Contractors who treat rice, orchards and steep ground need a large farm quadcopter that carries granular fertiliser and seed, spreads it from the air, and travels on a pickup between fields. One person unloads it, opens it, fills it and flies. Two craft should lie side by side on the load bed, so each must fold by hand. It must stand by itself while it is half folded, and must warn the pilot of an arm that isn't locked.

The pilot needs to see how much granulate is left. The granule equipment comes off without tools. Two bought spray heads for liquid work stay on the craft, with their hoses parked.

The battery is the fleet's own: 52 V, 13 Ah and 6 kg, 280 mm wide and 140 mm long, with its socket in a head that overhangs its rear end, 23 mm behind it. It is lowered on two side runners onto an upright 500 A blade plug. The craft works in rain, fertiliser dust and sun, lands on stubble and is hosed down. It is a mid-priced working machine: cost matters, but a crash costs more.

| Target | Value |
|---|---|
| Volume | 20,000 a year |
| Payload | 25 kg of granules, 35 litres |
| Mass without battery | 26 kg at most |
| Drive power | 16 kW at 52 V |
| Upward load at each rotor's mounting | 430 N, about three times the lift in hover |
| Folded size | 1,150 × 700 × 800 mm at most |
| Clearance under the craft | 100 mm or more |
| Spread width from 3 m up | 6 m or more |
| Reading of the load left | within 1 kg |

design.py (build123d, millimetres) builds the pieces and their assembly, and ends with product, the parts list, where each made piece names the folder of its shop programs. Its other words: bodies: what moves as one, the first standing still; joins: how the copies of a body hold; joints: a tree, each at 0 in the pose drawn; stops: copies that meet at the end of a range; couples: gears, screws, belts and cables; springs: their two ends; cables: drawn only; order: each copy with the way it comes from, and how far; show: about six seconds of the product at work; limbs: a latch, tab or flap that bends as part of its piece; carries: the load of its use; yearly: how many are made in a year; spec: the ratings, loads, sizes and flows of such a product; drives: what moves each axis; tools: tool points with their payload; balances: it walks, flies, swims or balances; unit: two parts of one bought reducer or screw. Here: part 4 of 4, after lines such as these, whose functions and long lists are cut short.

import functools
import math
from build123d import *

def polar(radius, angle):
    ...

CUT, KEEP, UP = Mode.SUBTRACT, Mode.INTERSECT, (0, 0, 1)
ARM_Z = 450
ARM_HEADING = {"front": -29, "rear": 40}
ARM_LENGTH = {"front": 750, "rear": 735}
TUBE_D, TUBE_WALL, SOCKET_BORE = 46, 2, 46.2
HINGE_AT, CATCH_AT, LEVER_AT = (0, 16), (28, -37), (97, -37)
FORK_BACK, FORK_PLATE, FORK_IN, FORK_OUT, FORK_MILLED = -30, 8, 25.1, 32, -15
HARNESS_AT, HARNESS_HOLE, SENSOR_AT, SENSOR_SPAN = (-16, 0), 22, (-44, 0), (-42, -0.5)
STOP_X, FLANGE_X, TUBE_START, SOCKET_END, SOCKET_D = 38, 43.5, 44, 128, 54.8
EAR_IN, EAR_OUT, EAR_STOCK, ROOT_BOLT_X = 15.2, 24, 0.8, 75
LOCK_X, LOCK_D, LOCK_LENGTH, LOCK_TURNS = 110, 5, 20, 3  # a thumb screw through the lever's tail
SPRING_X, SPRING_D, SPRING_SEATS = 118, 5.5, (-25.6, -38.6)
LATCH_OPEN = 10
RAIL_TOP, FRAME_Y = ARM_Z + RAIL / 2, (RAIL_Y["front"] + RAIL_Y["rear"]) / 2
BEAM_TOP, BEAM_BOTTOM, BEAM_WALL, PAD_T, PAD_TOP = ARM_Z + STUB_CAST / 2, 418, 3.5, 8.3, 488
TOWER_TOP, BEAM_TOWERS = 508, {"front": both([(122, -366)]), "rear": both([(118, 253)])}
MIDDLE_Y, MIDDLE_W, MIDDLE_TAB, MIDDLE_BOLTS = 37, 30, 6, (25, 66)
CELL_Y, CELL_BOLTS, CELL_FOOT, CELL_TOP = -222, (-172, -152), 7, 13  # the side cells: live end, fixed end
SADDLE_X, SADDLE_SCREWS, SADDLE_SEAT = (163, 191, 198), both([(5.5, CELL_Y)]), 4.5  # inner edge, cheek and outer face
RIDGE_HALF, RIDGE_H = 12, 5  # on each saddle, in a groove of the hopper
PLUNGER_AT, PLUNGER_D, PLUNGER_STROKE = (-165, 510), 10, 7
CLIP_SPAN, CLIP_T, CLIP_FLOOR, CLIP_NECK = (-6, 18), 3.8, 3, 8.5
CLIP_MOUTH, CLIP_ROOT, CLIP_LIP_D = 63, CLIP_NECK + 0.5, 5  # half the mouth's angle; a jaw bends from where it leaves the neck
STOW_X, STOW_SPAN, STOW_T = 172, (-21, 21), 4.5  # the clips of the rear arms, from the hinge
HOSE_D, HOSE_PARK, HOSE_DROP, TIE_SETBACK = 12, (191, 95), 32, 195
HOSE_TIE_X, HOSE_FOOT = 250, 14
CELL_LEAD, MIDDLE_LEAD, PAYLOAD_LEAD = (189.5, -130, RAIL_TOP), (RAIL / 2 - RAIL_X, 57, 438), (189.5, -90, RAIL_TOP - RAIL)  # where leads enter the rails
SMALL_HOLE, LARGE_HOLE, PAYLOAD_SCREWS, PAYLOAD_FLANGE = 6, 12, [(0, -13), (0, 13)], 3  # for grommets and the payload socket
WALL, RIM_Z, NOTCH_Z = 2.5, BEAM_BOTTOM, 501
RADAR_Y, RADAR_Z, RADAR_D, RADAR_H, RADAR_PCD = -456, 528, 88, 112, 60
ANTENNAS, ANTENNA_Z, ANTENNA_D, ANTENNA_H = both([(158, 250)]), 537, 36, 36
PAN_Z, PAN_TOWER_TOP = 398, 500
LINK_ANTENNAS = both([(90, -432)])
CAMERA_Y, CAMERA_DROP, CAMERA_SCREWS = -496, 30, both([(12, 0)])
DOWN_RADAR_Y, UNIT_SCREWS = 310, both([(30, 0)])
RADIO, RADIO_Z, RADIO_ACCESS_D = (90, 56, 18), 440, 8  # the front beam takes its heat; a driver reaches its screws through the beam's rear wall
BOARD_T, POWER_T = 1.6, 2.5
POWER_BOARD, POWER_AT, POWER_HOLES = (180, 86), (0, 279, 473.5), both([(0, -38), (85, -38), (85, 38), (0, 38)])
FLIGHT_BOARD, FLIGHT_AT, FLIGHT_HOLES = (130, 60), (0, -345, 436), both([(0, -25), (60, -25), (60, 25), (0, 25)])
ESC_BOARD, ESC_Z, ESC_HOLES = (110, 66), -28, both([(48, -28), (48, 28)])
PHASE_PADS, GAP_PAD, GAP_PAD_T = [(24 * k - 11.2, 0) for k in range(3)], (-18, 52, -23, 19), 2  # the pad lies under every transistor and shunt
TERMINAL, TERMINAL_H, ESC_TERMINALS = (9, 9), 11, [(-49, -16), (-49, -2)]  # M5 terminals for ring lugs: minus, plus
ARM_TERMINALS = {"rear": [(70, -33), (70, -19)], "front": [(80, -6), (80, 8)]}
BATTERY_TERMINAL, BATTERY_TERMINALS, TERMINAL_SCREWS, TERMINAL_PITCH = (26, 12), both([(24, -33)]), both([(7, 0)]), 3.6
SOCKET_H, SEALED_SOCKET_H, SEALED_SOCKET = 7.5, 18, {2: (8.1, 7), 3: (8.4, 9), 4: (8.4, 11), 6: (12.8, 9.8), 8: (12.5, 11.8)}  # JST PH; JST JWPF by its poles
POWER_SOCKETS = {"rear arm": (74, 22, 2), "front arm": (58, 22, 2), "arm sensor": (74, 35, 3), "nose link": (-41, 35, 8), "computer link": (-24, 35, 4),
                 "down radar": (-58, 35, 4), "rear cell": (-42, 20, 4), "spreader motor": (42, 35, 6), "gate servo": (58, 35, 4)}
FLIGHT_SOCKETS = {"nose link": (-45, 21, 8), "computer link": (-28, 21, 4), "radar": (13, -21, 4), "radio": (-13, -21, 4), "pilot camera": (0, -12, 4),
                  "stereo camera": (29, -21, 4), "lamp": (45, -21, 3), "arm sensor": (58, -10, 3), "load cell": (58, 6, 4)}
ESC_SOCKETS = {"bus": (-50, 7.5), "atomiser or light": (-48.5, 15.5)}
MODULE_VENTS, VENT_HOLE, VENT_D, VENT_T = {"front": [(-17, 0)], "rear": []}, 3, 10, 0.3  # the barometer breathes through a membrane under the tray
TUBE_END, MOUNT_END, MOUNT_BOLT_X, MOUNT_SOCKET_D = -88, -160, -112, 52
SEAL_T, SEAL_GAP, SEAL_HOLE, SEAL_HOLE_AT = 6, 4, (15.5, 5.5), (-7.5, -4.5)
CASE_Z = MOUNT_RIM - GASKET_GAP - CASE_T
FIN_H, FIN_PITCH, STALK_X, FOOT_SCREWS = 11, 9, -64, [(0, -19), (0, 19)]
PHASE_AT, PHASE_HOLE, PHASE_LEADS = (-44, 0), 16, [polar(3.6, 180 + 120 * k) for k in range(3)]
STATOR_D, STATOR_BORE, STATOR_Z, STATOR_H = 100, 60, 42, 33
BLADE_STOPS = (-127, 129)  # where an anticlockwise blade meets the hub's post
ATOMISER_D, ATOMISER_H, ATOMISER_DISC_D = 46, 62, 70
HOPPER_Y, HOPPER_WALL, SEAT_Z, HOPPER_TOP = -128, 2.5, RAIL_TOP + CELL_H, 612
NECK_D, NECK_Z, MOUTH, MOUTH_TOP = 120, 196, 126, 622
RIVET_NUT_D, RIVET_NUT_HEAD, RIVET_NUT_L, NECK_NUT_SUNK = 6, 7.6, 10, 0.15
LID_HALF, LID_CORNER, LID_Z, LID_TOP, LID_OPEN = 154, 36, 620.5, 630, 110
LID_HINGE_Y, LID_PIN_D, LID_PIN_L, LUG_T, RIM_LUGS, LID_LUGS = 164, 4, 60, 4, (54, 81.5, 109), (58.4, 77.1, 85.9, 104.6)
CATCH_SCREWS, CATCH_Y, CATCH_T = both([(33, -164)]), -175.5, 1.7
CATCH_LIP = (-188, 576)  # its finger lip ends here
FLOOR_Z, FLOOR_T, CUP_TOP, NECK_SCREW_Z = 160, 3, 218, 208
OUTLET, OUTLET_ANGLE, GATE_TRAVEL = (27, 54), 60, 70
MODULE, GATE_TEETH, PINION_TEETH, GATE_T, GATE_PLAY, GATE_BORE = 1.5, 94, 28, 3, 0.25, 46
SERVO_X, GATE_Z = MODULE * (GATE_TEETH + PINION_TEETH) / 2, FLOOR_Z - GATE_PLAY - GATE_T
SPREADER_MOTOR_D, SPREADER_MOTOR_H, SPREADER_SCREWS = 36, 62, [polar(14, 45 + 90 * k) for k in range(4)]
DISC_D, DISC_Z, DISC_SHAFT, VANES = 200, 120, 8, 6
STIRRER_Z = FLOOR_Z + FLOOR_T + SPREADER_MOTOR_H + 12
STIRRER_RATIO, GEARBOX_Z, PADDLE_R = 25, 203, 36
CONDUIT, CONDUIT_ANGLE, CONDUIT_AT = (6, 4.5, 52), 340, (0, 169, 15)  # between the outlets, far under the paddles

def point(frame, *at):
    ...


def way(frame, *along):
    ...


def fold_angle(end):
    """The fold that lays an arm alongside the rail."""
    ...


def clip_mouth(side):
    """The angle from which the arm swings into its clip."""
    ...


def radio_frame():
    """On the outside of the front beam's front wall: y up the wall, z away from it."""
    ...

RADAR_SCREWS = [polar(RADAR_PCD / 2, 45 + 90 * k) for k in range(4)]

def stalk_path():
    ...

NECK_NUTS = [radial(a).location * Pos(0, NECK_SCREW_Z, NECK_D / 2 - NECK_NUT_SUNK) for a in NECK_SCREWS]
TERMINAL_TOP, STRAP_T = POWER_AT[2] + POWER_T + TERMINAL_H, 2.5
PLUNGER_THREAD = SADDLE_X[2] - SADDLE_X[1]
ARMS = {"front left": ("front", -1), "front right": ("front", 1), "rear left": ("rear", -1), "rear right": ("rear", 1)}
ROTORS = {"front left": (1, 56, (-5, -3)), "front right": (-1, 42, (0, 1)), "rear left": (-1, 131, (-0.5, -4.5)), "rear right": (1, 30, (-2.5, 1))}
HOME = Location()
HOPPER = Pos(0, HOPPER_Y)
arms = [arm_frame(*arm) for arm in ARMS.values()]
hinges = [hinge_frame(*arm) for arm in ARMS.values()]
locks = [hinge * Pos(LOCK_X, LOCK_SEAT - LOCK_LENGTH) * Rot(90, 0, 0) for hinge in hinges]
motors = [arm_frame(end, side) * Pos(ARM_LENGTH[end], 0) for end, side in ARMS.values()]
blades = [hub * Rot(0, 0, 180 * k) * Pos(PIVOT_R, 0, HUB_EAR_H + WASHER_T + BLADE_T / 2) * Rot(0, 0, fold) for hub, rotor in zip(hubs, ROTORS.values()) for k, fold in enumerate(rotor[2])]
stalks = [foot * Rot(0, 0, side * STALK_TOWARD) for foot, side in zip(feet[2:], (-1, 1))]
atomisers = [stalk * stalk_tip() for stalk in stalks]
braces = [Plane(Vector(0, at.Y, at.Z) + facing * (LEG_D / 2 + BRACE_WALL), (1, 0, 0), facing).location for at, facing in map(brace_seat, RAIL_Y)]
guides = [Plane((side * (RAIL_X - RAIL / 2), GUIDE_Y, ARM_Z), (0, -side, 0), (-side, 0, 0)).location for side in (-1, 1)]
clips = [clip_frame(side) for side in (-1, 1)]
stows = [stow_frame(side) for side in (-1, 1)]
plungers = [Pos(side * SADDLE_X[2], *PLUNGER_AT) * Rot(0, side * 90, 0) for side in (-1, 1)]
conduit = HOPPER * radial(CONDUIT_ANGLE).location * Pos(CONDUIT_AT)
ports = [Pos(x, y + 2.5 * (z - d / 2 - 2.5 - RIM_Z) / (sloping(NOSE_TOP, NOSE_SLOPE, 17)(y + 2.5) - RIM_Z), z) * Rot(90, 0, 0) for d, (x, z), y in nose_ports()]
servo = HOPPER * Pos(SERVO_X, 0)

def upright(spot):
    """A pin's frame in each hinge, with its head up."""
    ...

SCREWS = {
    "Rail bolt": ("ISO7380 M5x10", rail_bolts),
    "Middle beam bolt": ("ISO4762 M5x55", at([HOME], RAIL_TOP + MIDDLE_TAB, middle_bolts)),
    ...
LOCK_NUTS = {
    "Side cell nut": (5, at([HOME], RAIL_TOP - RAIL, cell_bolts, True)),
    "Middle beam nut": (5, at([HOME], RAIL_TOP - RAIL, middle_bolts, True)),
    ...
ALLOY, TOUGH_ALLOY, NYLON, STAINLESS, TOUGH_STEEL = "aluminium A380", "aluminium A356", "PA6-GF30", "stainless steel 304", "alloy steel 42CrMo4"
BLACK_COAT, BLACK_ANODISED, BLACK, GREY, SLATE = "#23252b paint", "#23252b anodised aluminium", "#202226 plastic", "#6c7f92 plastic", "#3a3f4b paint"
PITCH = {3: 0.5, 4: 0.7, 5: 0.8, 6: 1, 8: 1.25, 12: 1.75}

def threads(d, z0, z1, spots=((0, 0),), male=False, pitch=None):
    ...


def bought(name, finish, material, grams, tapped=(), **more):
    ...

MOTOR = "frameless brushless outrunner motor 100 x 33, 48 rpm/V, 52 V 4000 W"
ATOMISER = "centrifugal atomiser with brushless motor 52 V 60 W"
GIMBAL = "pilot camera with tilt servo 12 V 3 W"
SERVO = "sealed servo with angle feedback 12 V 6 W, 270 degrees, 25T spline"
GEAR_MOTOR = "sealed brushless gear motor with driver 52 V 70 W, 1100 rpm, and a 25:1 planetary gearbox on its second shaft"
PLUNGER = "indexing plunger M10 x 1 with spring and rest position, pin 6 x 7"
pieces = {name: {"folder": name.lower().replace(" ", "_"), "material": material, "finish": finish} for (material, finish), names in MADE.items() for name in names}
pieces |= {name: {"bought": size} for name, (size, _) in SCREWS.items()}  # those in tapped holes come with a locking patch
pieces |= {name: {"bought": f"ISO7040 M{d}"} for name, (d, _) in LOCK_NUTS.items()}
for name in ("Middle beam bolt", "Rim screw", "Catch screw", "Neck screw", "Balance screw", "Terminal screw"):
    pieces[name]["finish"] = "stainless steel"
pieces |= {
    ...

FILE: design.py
    **{name: bought("countersunk rivet nut M4, knurled, grip 1.5 to 4.5", "stainless steel", STAINLESS, 1.3, threads(4, -4, -RIVET_NUT_L), set=True) for name in ("Neck nut", "Rim nut")},
    "Lead conduit": bought("tube 6 x 0.75, cut to 52 and deburred", "stainless steel", STAINLESS, 5),
    "Hopper plunger": bought(PLUNGER, "stainless steel", STAINLESS, 9, threads(PLUNGER_D, 0, -PLUNGER_THREAD, male=True, pitch=1)),
    "Plunger pin": bought(PLUNGER, BLACK, STAINLESS, 8),
    "Payload socket": bought("sealed flange socket M12 x 1, 5 poles, 60 V 4 A", BLACK, NYLON, 8, threads(12, PAYLOAD_FLANGE + 4, PAYLOAD_FLANGE + 12, pitch=1)),
    "Payload plug": bought("sealed twin-lead plug M12 x 1, 5 poles, 60 V 4 A", BLACK, NYLON, 14, threads(12, PAYLOAD_FLANGE + 5, PAYLOAD_FLANGE + 12, male=True, pitch=1)),
    "Deck grommet": bought("sealing grommet for three 4 mm leads and a 16 mm hole in a 4 mm wall", "black rubber", "rubber EPDM", 1.4),
    "Case grommet": bought("sealing grommet for a 3 mm lead and a 6 mm hole in a 2.5 mm wall", "black rubber", "rubber EPDM", 0.2),
    "Harness bush": bought("sleeved grommet 22 x 19 x 20", "black rubber", "rubber EPDM", 2),
    "Stator": bought(MOTOR, "copper", "electrical steel M270-35A", 820),
    "Magnet ring": bought(MOTOR, "steel", "mild steel S235", 380),
    "Thermal pad": bought("self-adhesive thermal gap pad 70 x 42 x 2.5, 5 W/m K", "grey rubber", "silicone", 17),
    "Flight vent": bought(f"self-adhesive ePTFE vent membrane {VENT_D} x {VENT_T}, IP67", "white plastic", "PTFE", 0.03),
    "Arm light": bought("sealed LED position light 12 V 1 W", "#c0281e plastic", "PC", 14),
    "Arm sensor": bought("Hall proximity sensor M5 x 0.5, 12 V, open collector", "stainless steel", STAINLESS, 5, threads(5, FORK_BACK, SENSOR_SPAN[1], male=True, pitch=0.5)),
    "Sensor nut": bought("lock nut M5 x 0.5", "stainless steel", STAINLESS, 0.5, threads(5, 0, 2.5, pitch=0.5)),
    "Load cell": bought("load cell 50 kg with CAN output, 12 V", BLACK_COAT, "aluminium 6061-T6", 40),
    "Side load cell": bought("beam load cell 50 kg with CAN output, 12 V", BLACK_COAT, "aluminium 7075-T6", 46, threads(5, CELL_TOP, 1.5, SADDLE_SCREWS)),
    "Battery plug": bought("flanged blade connector for the 52 V flight battery, 500 A", "#30343c plastic", "PBT-GF30 V0", 140),
    "Battery terminal": bought("solder-in bus terminal with two M5, 500 A", "zinc steel", "copper", 26, threads(5, TERMINAL_H, TERMINAL_H - 9, TERMINAL_SCREWS)),
    "Radar": bought("scanning phased-array radar 12 V 12 W", "#8093a8 plastic", "PC", 480, threads(4, 0, 10, RADAR_SCREWS)),
    "Down radar": bought("downward and rearward radar 12 V 4 W", BLACK, "PC", 150, threads(3, 0, 8, UNIT_SCREWS)),
    "Radio": bought("sealed radio and video link module with three camera inputs, vision processor and RTK receiver 12 V 15 W", "aluminium", "aluminium 6061-T6", 110, threads(3, 0, 8, UNIT_SCREWS)),
    "Antenna": bought("RTK satellite antenna with M12 stud", "#8093a8 plastic", "ASA", 35, threads(12, 0, -12, male=True)),
    "Link antenna": bought("dipole antenna 2.4 and 5.8 GHz with M12 stud", BLACK, "ASA", 20, threads(12, 0, -12, male=True)),
    "Lamp": bought("sealed LED spot lamp 12 V 3 W", "chrome", "aluminium 6061-T6", 18),
    "Stereo camera": bought("sealed camera module 12 V 1 W", BLACK, "PC", 9),
    "Camera yoke": bought(GIMBAL, BLACK, "PC", 35, threads(3, 0, -8, CAMERA_SCREWS)),
    "Pilot camera": bought(GIMBAL, "#30343c plastic", "PC", 35),
    "Atomiser motor": bought(ATOMISER, BLACK, NYLON, 190),
    "Atomiser disc": bought(ATOMISER, "#30343c plastic", NYLON, 25),
    "Gate servo": bought(SERVO, BLACK, NYLON, 62),
    "Servo output": bought(SERVO, "stainless steel", STAINLESS, 3, threads(3, 0, 7)),
    "Spreader motor": bought(GEAR_MOTOR, "aluminium", "aluminium 6061-T6", 263, threads(3, 0, 8, SPREADER_SCREWS)),
    "Spreader shaft": bought(GEAR_MOTOR, "stainless steel", STAINLESS, 42, threads(4, DISC_Z + WALL, DISC_Z + WALL + 10)),
    "Stirrer shaft": bought(GEAR_MOTOR, "stainless steel", STAINLESS, 12, threads(4, STIRRER_Z, STIRRER_Z - 10)),
}


# ---------------------------------------------------------------- joints, joins and order of assembly
def named(name, k=0, each=1):
    """The copies of a piece that belong to set k, of so many each."""
    return [f"{name}-{k * each + n + 1}" for n in range(each)]


def put(names, along=UP, travel=60):
    return {"put": [names] if isinstance(names, str) else names, "from": tuple(along), "travel": travel}


def first(name):
    return {"put": [name]}


def fasten(*names, k=0, sets=1, sunk=0):
    """Steps that drive set k of these screws or nuts, each along its own axis."""
    steps = []
    for name in names:
        size, places = (SCREWS | LOCK_NUTS)[name]
        each, by_way = len(places) // sets, {}
        for copy, place in zip(named(name, k, each), places[k * each:]):
            by_way.setdefault(tuple(round(v, 6) + 0 for v in way(place, *UP)), []).append(copy)
        travel = float(size.split("x")[1]) + 2 + sunk if name in SCREWS else 14
        steps += [put(group, along, travel) for along, group in by_way.items()]
    return steps


def built_aside(name, steps, along=UP, travel=100):
    return [{"group": name, "steps": steps}, put("@" + name, along, travel)]


def members(steps):
    return [copy for step in steps for copy in (members(step["steps"]) if "group" in step else step["put"]) if copy[0] != "@"]


def hinge_joint(name, on, frame, **more):
    return {"name": name, "type": "hinge", "on": on, "moves": name, "at": tuple(frame.position), "axis": tuple(way(frame, *UP)), **more}


def wrapped(angle):
    return (angle + 180) % 360 - 180


DOWN, SHOW_TURNS = (0, 0, -1), 3
STOW_SPLAY = {"front": -14, "rear": 9}  # stowed blades point a little outward, past the hinges and the hopper
FOLD_FIRST, STOWED = {}, {}
bodies, joints, joins, stops, springs, limbs, drives, arm_steps = {"frame": []}, [], [], [], [], [], [], []
clip_copies = ["Left arm clip-1", "Right arm clip-1", *named("Rear arm clip", 0, 2)]
blade_copies = named("Blade CCW", 0, 2) + named("Blade CW", 0, 4) + named("Blade CCW", 1, 2)
for k, (name, (end, side)) in enumerate(ARMS.items()):
    def one(piece):
        return f"{piece}-{k + 1}"

    def pair(piece):
        return named(piece, k, 2)

    def sided(piece):
        return f"{piece}-{k % 2 + 1}"

    def drive_in(*names):
        return fasten(*names, k=k, sets=4)

    arm, latch, lock, rotor, hinge = f"{name} arm", f"{name} latch", f"{name} lock", f"{name} rotor", hinges[k]
    tube, clip = sided(f"{end.title()} arm tube"), clip_copies[k]
    parked = [one("Motor mount") if end == "front" else tube, clip]
    outward, pin_way, bush_way = way(hinge, 1, 0, 0), way(upright(HINGE_AT)[k], *UP), way(hinge, *UP)
    outer, inner, washers, own_blades = pair("Bearing outer ring"), pair("Bearing inner ring"), named("Blade washer", k, 4), blade_copies[2 * k:2 * k + 2]
    bell = [first(one("Motor bell")), put(one("Magnet ring"), DOWN), put(one("Motor shaft"), UP, 70), *drive_in("Balance screw")]
    retainer = [put(one("Shaft retainer"), DOWN, 15), *drive_in("Shaft screw")]
    motor = [first(one("Motor base")), put([outer[0], inner[0]], DOWN, 20), put(one("Bearing spacer")), put([outer[1], inner[1]], UP, 20), put(one("Stator")),
             *built_aside(f"{name} bell", bell), *retainer]
    controller = [first(one("Controller case")), put(one("Case grommet"), UP, 10), put([one("Thermal pad"), one("Controller gasket")], UP, 20), put(one("Controller board"), UP, 20), *drive_in("Controller board screw")]
    moulded = [step for bush, copy in zip(pair("Blade bush"), own_blades) for step in built_aside(copy.lower(), [first(bush), put(copy, UP, 20)])]
    propeller = [put(one("Rotor hub")), *drive_in("Hub screw"), put(washers[::2]), *moulded, put(washers[1::2]), put(pair("Blade spring")), put(one("Blade clamp")), put(pair("Blade bolt"))]
    steps = [first(one("Arm root")), put(pair("Hinge bush")[0], bush_way, 15), put(pair("Hinge bush")[1], -bush_way, 15), put(one("Root grommet"), outward, 100),
             put(tube, outward, 130), *drive_in("Root bolt", "Root nut"),
             put(one("Latch spring"), way(hinge, 0, -1, 0), 25), put(one("Latch lever"), way(hinge, 0, -1, 0), 30), put(one("Lever pin"), pin_way), put(one("Lever pin clip"), outward, 12),
             put(one("Lock screw"), way(locks[k], *UP), 25), put(one("Latch magnet"), -outward, 12), put(one("Harness seal"), outward, 20), put(one("Motor mount"), outward, 100), *drive_in("Mount bolt", "Mount nut"),
             put(one("Deck grommet"), UP, 10), *built_aside(f"{name} motor", motor), *drive_in("Motor screw"),
             *built_aside(f"{name} controller", controller, DOWN), *drive_in("Case screw")]
    ties = [sided("Arm tie")] if end == "front" else named("Hose tie", k % 2, 2)
    steps += [{"put": ties, "in_place": "tied"}, put(sided("Arm light" if end == "front" else "Stalk foot"), DOWN), *drive_in("Foot screw"), put(one("Harness roller"), -outward, 40)]
    bodies[latch], bodies[lock] = [one("Latch lever"), one("Latch magnet")], [one("Lock screw")]
    bodies[rotor] = [copy for copy in members(bell + retainer + propeller) if copy not in members(moulded)] + inner + [one("Bearing spacer")]
    bodies[arm] = [copy for copy in members(steps) if copy not in bodies[rotor] + bodies[latch] + bodies[lock]]
    arm_steps += [*built_aside(arm, steps, outward), put(one("Hinge pin"), pin_way, 85), put(one("Hinge washer"), -pin_way, 20), *drive_in("Hinge nut"),
                  put(one("Catch pin"), pin_way, 75), put(one("Catch pin clip"), outward, 12), *propeller]
    sense, hub_angle, folds = ROTORS[name]
    stowed = {lock: 360 * LOCK_TURNS, latch: LATCH_OPEN, rotor: wrapped(180 - side * (90 - ARM_HEADING[end] + STOW_SPLAY[end]) - hub_angle)}
    stowed |= {f"{name} blade {n + 1}": turn - folds[n] for n, turn in enumerate((90, -90))}
    seat, held, wall, mouth, span = (clips[k], MOUNT_SOCKET_D, CLIP_T, clip_mouth(side), CLIP_SPAN) if end == "front" else (stows[k % 2], TUBE_D, STOW_T, 0, STOW_SPAN)
    for n, s in enumerate((1, -1)):
        jaw, r = f"{name} clip jaw {n + 1}", (held + wall) / 2
        root = s * (180 - math.degrees(math.asin(CLIP_ROOT / r)))
        x, y = polar(r, root)
        spring, length = (held + CLIP_LIP_D) / 2 * (1 - polar(1, CLIP_MOUTH)[1]), polar(r, CLIP_MOUTH)[0] - polar(r, root - mouth)[0]
        stowed[jaw] = round(math.degrees(spring / length), 1)
        spans = (-2 * r, 2 * r), sorted((y, 2 * s * r)), (span[0] - 1, span[1] + 1)
        limbs.append({"name": jaw, "of": clip, "box": list(zip(*spans)), "at": tuple(point(seat, x, y, 0)), "axis": tuple(way(seat, 0, 0, s)), "range": [0, stowed[jaw]]})
    STOWED |= stowed | {rotor: stowed[rotor] + 360 * SHOW_TURNS * sense}
    FOLD_FIRST.setdefault(side, stowed | {arm: round(fold_angle(end), 2)})
    joints += [hinge_joint(arm, "frame", hinge * Pos(*HINGE_AT), range=[0, round(fold_angle(end), 2)], after=(FOLD_FIRST[side] if end == "rear" else {}) | stowed,
                           holds_by=[one("Latch lever"), one("Catch pin")]),  # when open; folded, it is held by its clip
               hinge_joint(latch, arm, hinge * Pos(*LEVER_AT), range=[0, LATCH_OPEN], after={lock: stowed[lock]}),
               hinge_joint(lock, latch, locks[k], type="screw", pitch=PITCH[LOCK_D], range=[0, 360 * LOCK_LENGTH / PITCH[LOCK_D]], comes_out=True),
               hinge_joint(rotor, arm, motors[k] * Pos(0, 0, STATOR_Z))]
    stops += [{"joint": arm, "at": 0, "between": [one("Arm root"), one("Hinge fork")]}, {"joint": arm, "at": round(fold_angle(end), 2), "between": parked},
              *[{"joint": latch, "at": angle, "between": [one("Latch lever"), one(piece)]} for angle, piece in ((0, "Catch pin"), (LATCH_OPEN, "Arm root"))],
              {"joint": lock, "at": 0, "between": [one("Lock screw"), one("Arm root")]}]
    for n, copy in enumerate(own_blades):
        blade, ends = f"{name} blade {n + 1}", sorted(sense * stop - folds[n] for stop in BLADE_STOPS)
        bodies[blade] = [copy, pair("Blade bush")[n]]
        joins.append([*bodies[blade], "overmould"])
        joints.append(hinge_joint(blade, rotor, blades[2 * k + n], range=ends, holds_by=[washers[2 * n + 1], copy]))
        stops += [{"joint": blade, "at": angle, "between": [copy, one("Rotor hub")]} for angle in ends]
    joins += [*[[bush, one("Arm root"), "press"] for bush in pair("Hinge bush")], [tube, one("Arm root"), "glue"], [tube, one("Motor mount"), "glue"], *[[tie, tube, "tie"] for tie in ties],
              *[[ring, one("Motor base"), "press"] for ring in outer], *[[ring, one("Motor shaft"), "press"] for ring in inner],
              [one("Latch magnet"), one("Latch lever"), "glue"], [one("Harness bush"), f"{end.title()} beam-1", "press"], [one("Deck grommet"), one("Motor mount"), "snap"], [one("Case grommet"), one("Controller case"), "snap"],
              [one("Root grommet"), one("Arm root"), "snap"], *[[one(sticker), one("Controller case"), "glue"] for sticker in ("Thermal pad", "Controller gasket")],  # self-adhesive
              [one("Stator"), one("Motor base"), "glue"], [one("Magnet ring"), one("Motor bell"), "glue"], [one("Motor shaft"), one("Motor bell"), "press"]]
    springs.append({"copy": one("Latch spring"), "from": [arm, point(hinge, SPRING_X, SPRING_SEATS[0], 0)], "to": [latch, point(hinge, SPRING_X, SPRING_SEATS[1], 0)]})
    drives.append({"joint": rotor, "by": [one("Stator"), one("Magnet ring")], "rated": 15, "peak": 22, "speed": 13200})
    if end == "rear":
        disc, unit = f"{name} atomiser", atomisers[k % 2]
        steps = [put(sided("Atomiser stalk"), DOWN, 40), *fasten("Stalk screw", k=k % 2, sets=2),
                 put([sided("Atomiser motor"), sided("Atomiser disc")], way(unit, *DOWN), 30), *fasten("Atomiser screw", k=k % 2, sets=2)]
        arm_steps += steps
        bodies[disc] = [sided("Atomiser disc")]
        bodies[arm] += [copy for copy in members(steps) if copy not in bodies[disc]]
        joints.append(hinge_joint(disc, arm, unit * Pos(0, 0, 6 - ATOMISER_H)))
        drives.append({"joint": disc, "by": [sided("Atomiser motor"), sided("Atomiser disc")], "rated": 0.04, "peak": 0.1, "speed": 72000})

GATE_RATIO = GATE_TEETH / PINION_TEETH
saddles = ["Left hopper saddle-1", "Right hopper saddle-1"]
bodies |= {"camera tilt": ["Pilot camera-1"], "lid": ["Hopper lid-1", "Lid catch-1", *named("Catch screw", 0, 2)], "gate": ["Metering gate-1"],
           "gate servo": ["Servo output-1", "Gate pinion-1", "Pinion screw-1"], "spreading disc": ["Spreader shaft-1", "Spreading disc-1", "Disc screw-1"],
           "stirrer": ["Stirrer shaft-1", "Stirrer-1", "Stirrer screw-1"]}
joints += [hinge_joint("camera tilt", "frame", Pos(0, CAMERA_Y, PAN_Z - CAMERA_DROP) * Rot(0, 90, 0), range=[-15, 90]),
           hinge_joint("lid", "frame", HOPPER * Pos(0, LID_HINGE_Y, LID_Z) * Rot(0, -90, 0), range=[0, LID_OPEN], after={"lid catch": 5}, holds_by=["Lid catch-1", "Hopper rim-1"]),
           hinge_joint("gate", "frame", HOPPER * Pos(0, 0, GATE_Z), range=[0, GATE_TRAVEL]),
           hinge_joint("gate servo", "frame", servo * Pos(0, 0, FLOOR_Z)),
           hinge_joint("spreading disc", "frame", HOPPER * Pos(0, 0, NECK_Z)),
           hinge_joint("stirrer", "frame", HOPPER * Pos(0, 0, GEARBOX_Z + 10))]
for name, place, body, pin in zip(("left plunger", "right plunger"), plungers, named("Hopper plunger", 0, 2), named("Plunger pin", 0, 2)):
    bodies[name] = [pin]
    joints.append(hinge_joint(name, "frame", place, type="slide", range=[0, PLUNGER_STROKE], holds_by=[body, pin]))
    stops += [{"joint": name, "at": stroke, "between": [pin, body]} for stroke in (0, PLUNGER_STROKE)]
stops += [{"joint": "lid", "at": angle, "between": ["Hopper lid-1", "Hopper rim-1"]} for angle in (0, LID_OPEN)]
joins += [*[["Hopper-1", cell, "rests"] for cell in ("Load cell-1", *saddles)], *[[pin, "Hopper rim-1", "press"] for pin in named("Lid pin", 0, 2)],
          *[[pad, f"Landing hoop-{n + 1}", "press"] for n in range(2) for pad in named("Foot pad", n, 2)],
          *[[unit, "Nose cover-1", "glue"] for unit in named("Lamp", 0, 2) + named("Stereo camera", 0, 2)], *[[terminal, "Power board-1", "solder"] for terminal in named("Battery terminal", 0, 2)],
          *[[f"{side} rail-1", f"{end} beam-1", "glue"] for side in ("Left", "Right") for end in ("Front", "Rear")], ["Lead conduit-1", "Spreader housing-1", "glue"], ["Flight vent-1", "Flight tray-1", "glue"],
          *[[f"{module} seal-1", f"{module} lid-1", "glue"] for module in ("Power", "Flight")], *[[nut, "Hopper-1", "stake"] for nut in named("Neck nut", 0, 4) + named("Rim nut", 0, 6)],
          *[[grommet, f"{side} rail-1", "snap"] for grommet, side in zip(named("Small grommet", 0, 3), ("Right", "Left", "Left"))]]
drives += [{"joint": "camera tilt", "by": ["Camera yoke-1", "Pilot camera-1"], "rated": 0.05, "peak": 0.12, "speed": 90},
           {"joint": "gate", "by": ["Gate servo-1", "Servo output-1"], "rated": 2, "peak": 6, "speed": 90},
           {"joint": "spreading disc", "by": ["Spreader motor-1", "Spreader shaft-1"], "rated": 0.5, "peak": 1.2, "speed": 6600}]

spreader = [first("Spreader housing-1"), put(["Spreader motor-1", "Spreader shaft-1", "Stirrer shaft-1"], UP, 110), *fasten("Spreader motor screw"),
            put("Lead conduit-1", way(conduit, *UP)), put("Stirrer-1"), *fasten("Stirrer screw"),
            put(["Gate servo-1", "Servo output-1"]), *fasten("Servo screw"), put("Metering gate-1", DOWN), put("Gate pinion-1", DOWN), *fasten("Pinion screw"),
            put("Spreader hood-1", DOWN), *fasten("Hood screw"), put("Spreading disc-1", DOWN), *fasten("Disc screw")]
hopper = [first("Hopper-1"), *[put(nut, way(place, *UP), 14) for nut, place in zip(named("Neck nut", 0, 4), NECK_NUTS)], put(named("Rim nut", 0, 6), UP, 14),
          *built_aside("spreader", spreader, DOWN), *fasten("Neck screw"), put("Hopper rim-1"), put(named("Corner plate", 0, 2)), *fasten("Rim screw"),
          put("Hopper lid-1"), put("Lid pin-1", (-1, 0, 0), 70), put("Lid pin-2", (1, 0, 0), 70),
          put("Lid catch-1", (0, -1, 0), 30), *fasten("Catch screw")]


def module(name, on_board=(), on_tray=()):
    lid = built_aside(f"{name.lower()} cover", [first(f"{name} lid-1"), put(f"{name} seal-1", DOWN, 20)])
    return built_aside(f"{name.lower()} module", [first(f"{name} board-1"), *on_board, put(f"{name} tray-1", DOWN, 20), *lid, *fasten(f"{name} board screw"), *on_tray])


order = [first("Front beam-1"), put(["Left rail-1", "Right rail-1"], (0, 1, 0), 80), put("Rear beam-1", (0, 1, 0), 80), *fasten("Rail bolt"),
         put(named("Rail spacer", 0, 8)), put("Middle beam-1"), *fasten("Middle beam bolt", "Middle beam nut"),
         *[step for n in range(2) for step in built_aside(f"hoop {n + 1}", [first(f"Landing hoop-{n + 1}"), {"put": named("Foot pad", n, 2), "along": f"Landing hoop-{n + 1}"}], DOWN)],
         *fasten("Leg bolt", "Leg nut"),
         *[put(f"{piece}-{n + 1}", way(hinge, 1, 0, 0)) for n, hinge in enumerate(hinges) for piece in ("Hinge fork", "Harness bush", "Arm sensor", "Sensor nut")], *fasten("Fork screw"),
         *[put(f"Battery guide-{n + 1}", way(guide, *UP), 30) for n, guide in enumerate(guides)], *fasten("Guide screw"),
         *[put(copy, way(clip, 1, 0, 0), 30) for copy, clip in zip(clip_copies, clips + stows)],
         put("Payload socket-1", DOWN, 15), *fasten("Arm clip screw", "Socket screw"), *fasten("Rear clip screw", sunk=20),
         put(named("Small grommet", 0, 2), UP, 10), put("Small grommet-3", (1, 0, 0), 10),
         put(["Load cell-1", *named("Side load cell", 0, 2), *named("Hose clip", 0, 2)]), *fasten("Side cell screw", "Side cell nut", "Rear cell screw", "Hose clip screw"),
         put(saddles), *fasten("Saddle screw", sunk=RIDGE_H), put("Radio-1", way(radio_frame(), *UP)), *fasten("Radio screw"),
         *module("Power", on_board=[put(named("Battery terminal", 0, 2))]), *module("Flight", on_tray=[put("Flight vent-1", DOWN, 10)]), *fasten("Module screw"),
         put("Battery plug-1"), *fasten("Plug screw", "Terminal screw"), put("Plug seal-1"),
         *arm_steps,
         *built_aside("nose", [first("Nose cover-1"), put("Radar-1"), *fasten("Radar screw"), put(named("Lamp", 0, 2) + named("Stereo camera", 0, 2), (0, -1, 0), 40)], UP, 140),
         *built_aside("tail", [first("Tail cover-1"), put(named("Antenna", 0, 2)), put(named("Antenna nut", 0, 2), DOWN, 20)], UP, 140), *fasten("Cover screw", sunk=TOWER_TOP - BEAM_BOTTOM),
         *built_aside("nose belly", [first("Nose pan-1"), put(["Camera yoke-1", "Pilot camera-1"], DOWN), *fasten("Camera screw"),
                                     put(named("Link antenna", 0, 2), DOWN), put(named("Antenna nut", 1, 2), UP, 20)], DOWN, 120),
         *built_aside("tail belly", [first("Tail pan-1"), put("Down radar-1", DOWN), *fasten("Down radar screw")], DOWN, 120), *fasten("Pan screw", "Pan tower screw", sunk=PAN_TOWER_TOP - PAN_Z),
         *[put(names, way(brace, *UP)) for n, brace in enumerate(braces) for names in (named("Leg spacer", n, 2), f"Gear brace-{n + 1}")], *fasten("Brace bolt", "Brace nut"),
         *built_aside("hopper", hopper, UP, 560), put("Payload plug-1", DOWN, 15),
         *[put([f"Hopper plunger-{n + 1}", f"Plunger pin-{n + 1}"], way(place, *UP), 20) for n, place in enumerate(plungers)]]


# ---------------------------------------------------------------- cables
def run(*corners, side=1, frame=HOME, body="frame"):
    """Corners of a cable's way on one body; side -1 mirrors them."""
    return [(body, point(frame, side * x, y, z)) for x, y, z in corners]


def raised(corners, height):
    return [(body, p + Vector(0, 0, height)) for body, p in corners]


def cable(d, corners, finish="black rubber"):
    """Straight runs, and bends of three and a half diameters' radius."""
    ways = [(b - a).normalized() for (_, a), (_, b) in zip(corners, corners[1:])]
    through = [[*corners[0], ways[0]]]
    for (body, p), before, after in zip(corners[1:], ways, ways[1:]):
        half = math.radians(before.get_angle(after)) / 2
        reach = max(3.5 * d * math.tan(half), 0.8 * d)
        crown = [[body, p + (after - before).normalized() * reach * math.tan(half / 2), (before + after).normalized()]] if half > 0.4 else []
        through += [[body, p - before * reach, before], *crown, [body, p + after * reach, after]]
    return {"d": d, "finish": finish, "through": [*through, [*corners[-1], ways[-1]]]}


def socket(board_at, spot, top, height=SEALED_SOCKET_H, **where):
    """Up out of a board's socket, to this height."""
    x, y = board_at[0] + spot[0], board_at[1] + spot[1]
    return run((x, y, board_at[2] + height), (x, y, top), **where)


def from_power(name, top, side=1):
    return socket(POWER_AT, POWER_SOCKETS[name], top, side=side)


def to_flight(name, top, side=1):
    return socket(FLIGHT_AT, FLIGHT_SOCKETS[name], top, side=side)[::-1]


def to_radio(x, y, side=1, drop=0):
    """Straight into a socket in the radio's face; a lead from behind first drops down before it."""
    face, ahead = RADIO[2], RADIO[2] + RADIO_PLUG_ROOM
    return run(*([(x, y + drop, ahead)] if drop else []), (x, y, ahead), (x, y, face), side=side, frame=radio_frame())


# Lanes (x, z) in each rail: the front arm's harness inboard of the sleeves, four leads outboard
HARNESS_LANE, LOW_LANE, MIDDLE_LANE, INNER_LANE, OUTER_LANE = (172.3, 459.4), (188, 455), (188, 460), (186, 464), (189.7, 464)
POWER_LEAD_D, POWER_RISES, BUS_RISE = 6.5, (-4.8, 1.8), 6.7  # an arm's three leads lie one above another
RADIO_PLUG_ROOM, CELL_Z = 26, RAIL_TOP + 11


def into_rail(lane, side):
    x, z = lane
    return run((x - 4, 207, z + 22), (x, 179, z), side=side)


def out_of_rail(lane, side):
    x, z = lane
    return run((x, -280, z), (x - 3, -308, z + 24), (140, -328, z + 26), side=side)


def arm_way(k, name):
    """Through pad, fork and root, in waves that give the fold 55 mm of slack, and past the mount's bolt."""
    arm = f"{name} arm"
    waves = [(136 + 44 * n, 15 * (-1) ** n, 0) for n in range(11)]
    return (run((-54, *HARNESS_AT), (4, *HARNESS_AT), frame=hinges[k]) + run((STOP_X - 4, -9, 0), (ROOT_BOLT_X + 18, -9, 0), frame=hinges[k], body=arm)
            + run(*waves, frame=arms[k], body=arm) + run((MOUNT_BOLT_X - 10, *SEAL_HOLE_AT), (TUBE_END + 6, *SEAL_HOLE_AT), frame=motors[k], body=arm))


# 52 V, 300 A rated and 445 A peak: flight battery > Battery plug > straps > Power board > two 10 mm2 silicone leads to each Controller board.
# Each Controller board drives its rotor over three phase leads, 75 A rated; it measures each phase, its supply and its temperature, and limits at 111 A (22 N m).
# 12 V nose, 3.3 A, of which 2.1 are used: Power board > nose link > Flight board > a fuse each > radar, cameras, lamps, front arm sensors, side load cells.
# 12 V tail, 3.3 A, of which 2.2 are used: Power board > a fuse each > down radar, rear load cell, rear arm sensors, gate servo, and over the computer link the radio.
# The flight computer runs from either rail.
# 52 V payload, 4 A fuse: Power board > spreader motor. 52 V, 2 A fuse, and 12 V, 0.5 A: each Controller board > atomiser or arm light.
# Servos, atomisers and the spreader motor have their drivers inside. Lamps, atomisers and arm sensors have one signal wire each.
# One CAN bus serves the four Controller boards alone (computer link, and a bus lead in each harness); a second serves all other units.
# Each camera sends its video to the radio over a coaxial lead; the two satellite antennas and the two link antennas end there too.
# The spreader's leads part at the Payload plug. The battery has its own protection, and its switch cuts all drives.
# The power leads end in M5 ring lugs, 10 wide, which pass every bush and seal one after the other; a braided sleeve covers each harness from pad to tube.
cables = []
for k, (name, (end, side)) in enumerate(ARMS.items()):
    on_motor = {"frame": motors[k], "body": f"{name} arm"}
    (lane_x, lane_z), lug_z, esc_lug_z = HARNESS_LANE, TERMINAL_TOP + 2, ESC_Z + BOARD_T + TERMINAL_H + 2
    in_frame = {"front": [(128, 279, lug_z), (146, 250, lug_z - 7), (lane_x, 224, lane_z), (lane_x, -300, lane_z)], "rear": [(112, 233, lug_z + 3), (140, 225, 450)]}[end]
    trunk = run(*in_frame, side=side) + arm_way(k, name)
    for start, finish, rise in zip(ARM_TERMINALS[end], ESC_TERMINALS, POWER_RISES):
        cables.append(cable(POWER_LEAD_D, run((start[0], POWER_AT[1] + start[1], lug_z), side=side) + raised(trunk, rise) + run((*finish, esc_lug_z), **on_motor)))
    cables.append(cable(3, from_power(f"{end} arm", 507, side) + raised(trunk, BUS_RISE) + socket((0, 0, ESC_Z), ESC_SOCKETS["bus"], 0, SOCKET_H, **on_motor)[::-1]))
    for n, (px, py) in enumerate(PHASE_PADS):
        hx, hy = (a + b for a, b in zip(PHASE_AT, PHASE_LEADS[n]))
        cables.append(cable(4, run((px, py, ESC_Z + BOARD_T), (px, py, 5 * n - 1), (hx, hy, 5 * n - 1), (hx, hy, STATOR_Z - 4), **on_motor)))
    to_foot = socket((0, 0, ESC_Z), ESC_SOCKETS["atomiser or light"], -6, SOCKET_H, **on_motor) + run((STALK_X - 6, 7, -6), (STALK_X, 0, CASE_Z + 7), **on_motor)
    sensor = run((-52, *SENSOR_AT), (SENSOR_SPAN[0], *SENSOR_AT), frame=hinges[k])
    if end == "front":
        cables.append(cable(3, to_foot + run((STALK_X, 0, CASE_Z - 2), **on_motor)))
        cables.append(cable(2.5, to_flight("arm sensor", 470, side)[::-1] + run((120, -348, 440), side=side) + sensor))
    else:
        cables.append(cable(3, to_foot + run(*stalk_path()[1:], frame=stalks[k % 2], body=f"{name} arm")))
        cables.append(cable(2.5, from_power("arm sensor", 503, side) + run((132, 290, 503), (133, 243, 503), (134, 243, 450), side=side) + sensor))
        park_z, first_tie = RAIL_TOP + MIDDLE_TAB + HOSE_D / 2 + 2.1, HOSE_TIE_X - ARM_LENGTH[end]
        hose = run((HOSE_PARK[0], HOSE_PARK[1] - 8, park_z), (HOSE_PARK[0], HOSE_PARK[1] + 28, park_z), (211, 166, park_z - 9), (214, 190, 398), side=side)
        hose += run((70, 0, -50), (STOW_X + 8, 0, -46), frame=arms[k], body=f"{name} arm")
        hose += run((first_tie - 20, 0, -HOSE_DROP), (22 - TIE_SETBACK, 0, -HOSE_DROP), (-110, 0, -110), **on_motor)
        cables.append(cable(HOSE_D, hose + run((-110, 0, -30), (-ATOMISER_D / 2 - 14, 0, -30), frame=atomisers[k % 2], body=f"{name} arm")))  # the spray hose, parked

for side, lamp, eye in zip((1, -1), ports[:2], ports[2:]):
    x, y = ANTENNAS[0]
    coax = run((x, y, ANTENNA_Z - 12), (x, y, 503), side=side) + into_rail(INNER_LANE, side) + out_of_rail(INNER_LANE, side)
    cables.append(cable(3, coax + run((90, -345, 492), side=side) + to_radio(36, 14, side, 38)))
    cables.append(cable(3, run((*LINK_ANTENNAS[0], PAN_Z + 12), (*LINK_ANTENNAS[0], 436), side=side) + to_radio(36, -4, side)))
    x, y, z = CELL_LEAD
    cell = run((x, CELL_BOLTS[1] - 2, z + CELL_FOOT), (x, y, z + 14), (x, y, 447), (x, y - 24, 447), (193.5, y - 42, OUTER_LANE[1]), (OUTER_LANE[0], y - 60, OUTER_LANE[1]), side=side)
    cables.append(cable(2.5, cell + out_of_rail(OUTER_LANE, side)[:2] + run((140, -333, 488), side=side) + to_flight("load cell", 470, side)))
    cables.append(cable(3, run((0, 0, -22), (0, 0, -64), frame=lamp) + run((45, -402, 478), side=side) + to_flight("lamp", 478, side)))
    cables.append(cable(3, run((0, 2, -22), (0, 2, -50), frame=eye) + to_flight("stereo camera", 478, side)))
    cables.append(cable(3, run((0, -2, -22), (0, -2, -50), frame=eye) + to_radio(22, 8, side)))

cables += [
    cable(5, from_power("nose link", 511) + run((-140, 274, 510), (-146, 236, 500)) + into_rail(LOW_LANE, -1) + out_of_rail(LOW_LANE, -1) + to_flight("nose link", 474)),
    cable(4, from_power("computer link", 515) + run((-144, 278, 515), (-150, 238, 505)) + into_rail(MIDDLE_LANE, -1) + out_of_rail(MIDDLE_LANE, -1) + to_flight("computer link", 480)),
    cable(4, run((0, RADAR_Y, RADAR_Z), (0, RADAR_Y, 490)) + to_flight("radar", 490)),
    cable(4, to_radio(-10, 0, drop=38)[::-1] + to_flight("radio", 478)),
    cable(4, run((0, CAMERA_Y - 2, PAN_Z), (0, CAMERA_Y - 2, 478)) + to_flight("pilot camera", 478)),
    cable(3, run((0, CAMERA_Y + 2, PAN_Z), (0, CAMERA_Y + 2, 424)) + to_radio(0, -16)),
    cable(3, from_power("down radar", 504) + run((-50, 338, 504), (-50, 338, 450), (0, DOWN_RADAR_Y, 420), (0, DOWN_RADAR_Y, PAN_Z))),
    cable(2.5, from_power("rear cell", 512) + run((-136, 266, 516), (-148, 232, 509)) + into_rail(OUTER_LANE, -1)
          + run((-OUTER_LANE[0], 96, OUTER_LANE[1]), (-194, 78, OUTER_LANE[1]), (-194, *MIDDLE_LEAD[1:]), (-149, *MIDDLE_LEAD[1:]), (-149, MIDDLE_LEAD[1], CELL_Z), (-149, MIDDLE_Y, CELL_Z), (-21, MIDDLE_Y, CELL_Z))),  # beside the battery, then over the middle beam
]
to_conduit = run((0, 60, CONDUIT[2] + 36), (0, 0, CONDUIT[2] + 18), (0, 0, 0), frame=conduit)
to_servo = run((SERVO_X + 20, 0, 225), (SERVO_X + 20, 0, FLOOR_Z + FLOOR_T + 38), frame=HOPPER)
for d, unit, lane, step, tail in ((4, "spreader motor", LOW_LANE, 2, to_conduit), (3, "gate servo", MIDDLE_LANE, -2, to_servo)):
    x, y, z = PAYLOAD_LEAD
    lead = from_power(unit, 512 - step) + run((142 - step, 276, 512 - step), (148 - step, 237, 502 - step)) + into_rail(lane, 1)
    cables.append(cable(d, lead + run((lane[0], y + 40, lane[1]), (x, y + step, lane[1]), (x, y + step, z + 5))))
    cables.append(cable(d, run((x, y + step, z - PAYLOAD_FLANGE - 45), (x, y + step, z - 70), (165, y - 20 + step, 295)) + tail))


def spin(turns):
    """All rotors, each in its own sense, with the spreading disc and the atomisers."""
    rotors = {f"{name} rotor": 360 * turns * sense for name, (sense, _, _) in ROTORS.items()}
    return rotors | {joint: 360 * turns for joint in ("spreading disc", "rear left atomiser", "rear right atomiser")}


def fold(end):
    return {f"{end} {side} arm": round(fold_angle(end), 2) for side in ("left", "right")}


product = {
    "name": "Folding agricultural quadcopter with granule spreader",
    "yearly": 20000,
    "pieces": pieces,
    "bodies": bodies,
    "joins": joins,
    "joints": joints,
    "stops": stops,
    "couples": [{"follows": "gate servo", "drive": "gate", "ratio": -GATE_RATIO, "between": ["Gate pinion-1", "Metering gate-1"]},
                {"follows": "stirrer", "drive": "spreading disc", "ratio": 1 / STIRRER_RATIO, "between": ["Stirrer shaft-1", "Spreader shaft-1"], "unit": True}],
    "limbs": [{"name": "lid catch", "of": "Lid catch-1", "box": [[-46, CATCH_LIP[0] - 5, CATCH_LIP[1] - 2], [46, CATCH_Y + 3, LID_TOP - 2]],
               "at": [0, HOPPER_Y + CATCH_Y - CATCH_T / 2, LID_TOP - 2], "axis": [-1, 0, 0], "range": [0, 5]}, *limbs],
    "springs": springs,
    "cables": cables,
    "drives": drives,
    "tools": [{"on": "Hopper-1", "at": [0, HOPPER_Y, ARM_Z], "payload_kg": 25}],
    "balances": True,
    "carries": [{"on": ["Hopper-1"], "newtons": 245}],
    "order": order,
    "show": [{"move": {"lid catch": 5}, "seconds": 0.1}, {"move": {"lid": LID_OPEN}, "seconds": 0.6}, {"move": {"lid": 0}, "seconds": 0.6}, {"move": {"lid catch": 0}, "seconds": 0.1},
             {"move": spin(SHOW_TURNS / 2) | {"gate": GATE_TRAVEL, "camera tilt": 60}, "seconds": 1.5, "steady": True},
             {"move": spin(SHOW_TURNS) | {"gate": 0, "camera tilt": 0}, "seconds": 1.5, "steady": True},
             {"move": {name: turn for name, turn in STOWED.items() if "lock" in name}, "seconds": 0.3},
             {"move": STOWED, "seconds": 0.7}, {"move": fold("front"), "seconds": 0.7}, {"move": fold("rear"), "seconds": 0.7},
             {"move": {name: 0 for name in STOWED if "latch" in name or "jaw" in name}, "seconds": 0.1}],
    "spec": {"grams": 26000,  # without the battery
             "size": [None, None, 640], "volts": 52, "watts": 16000,
             "loads": [{"on": f"Motor mount-{k + 1}", "newtons": 430, "way": UP, "at": tuple(motors[k].position)} for k in (0, 2)]},  # three times the thrust in hover
}
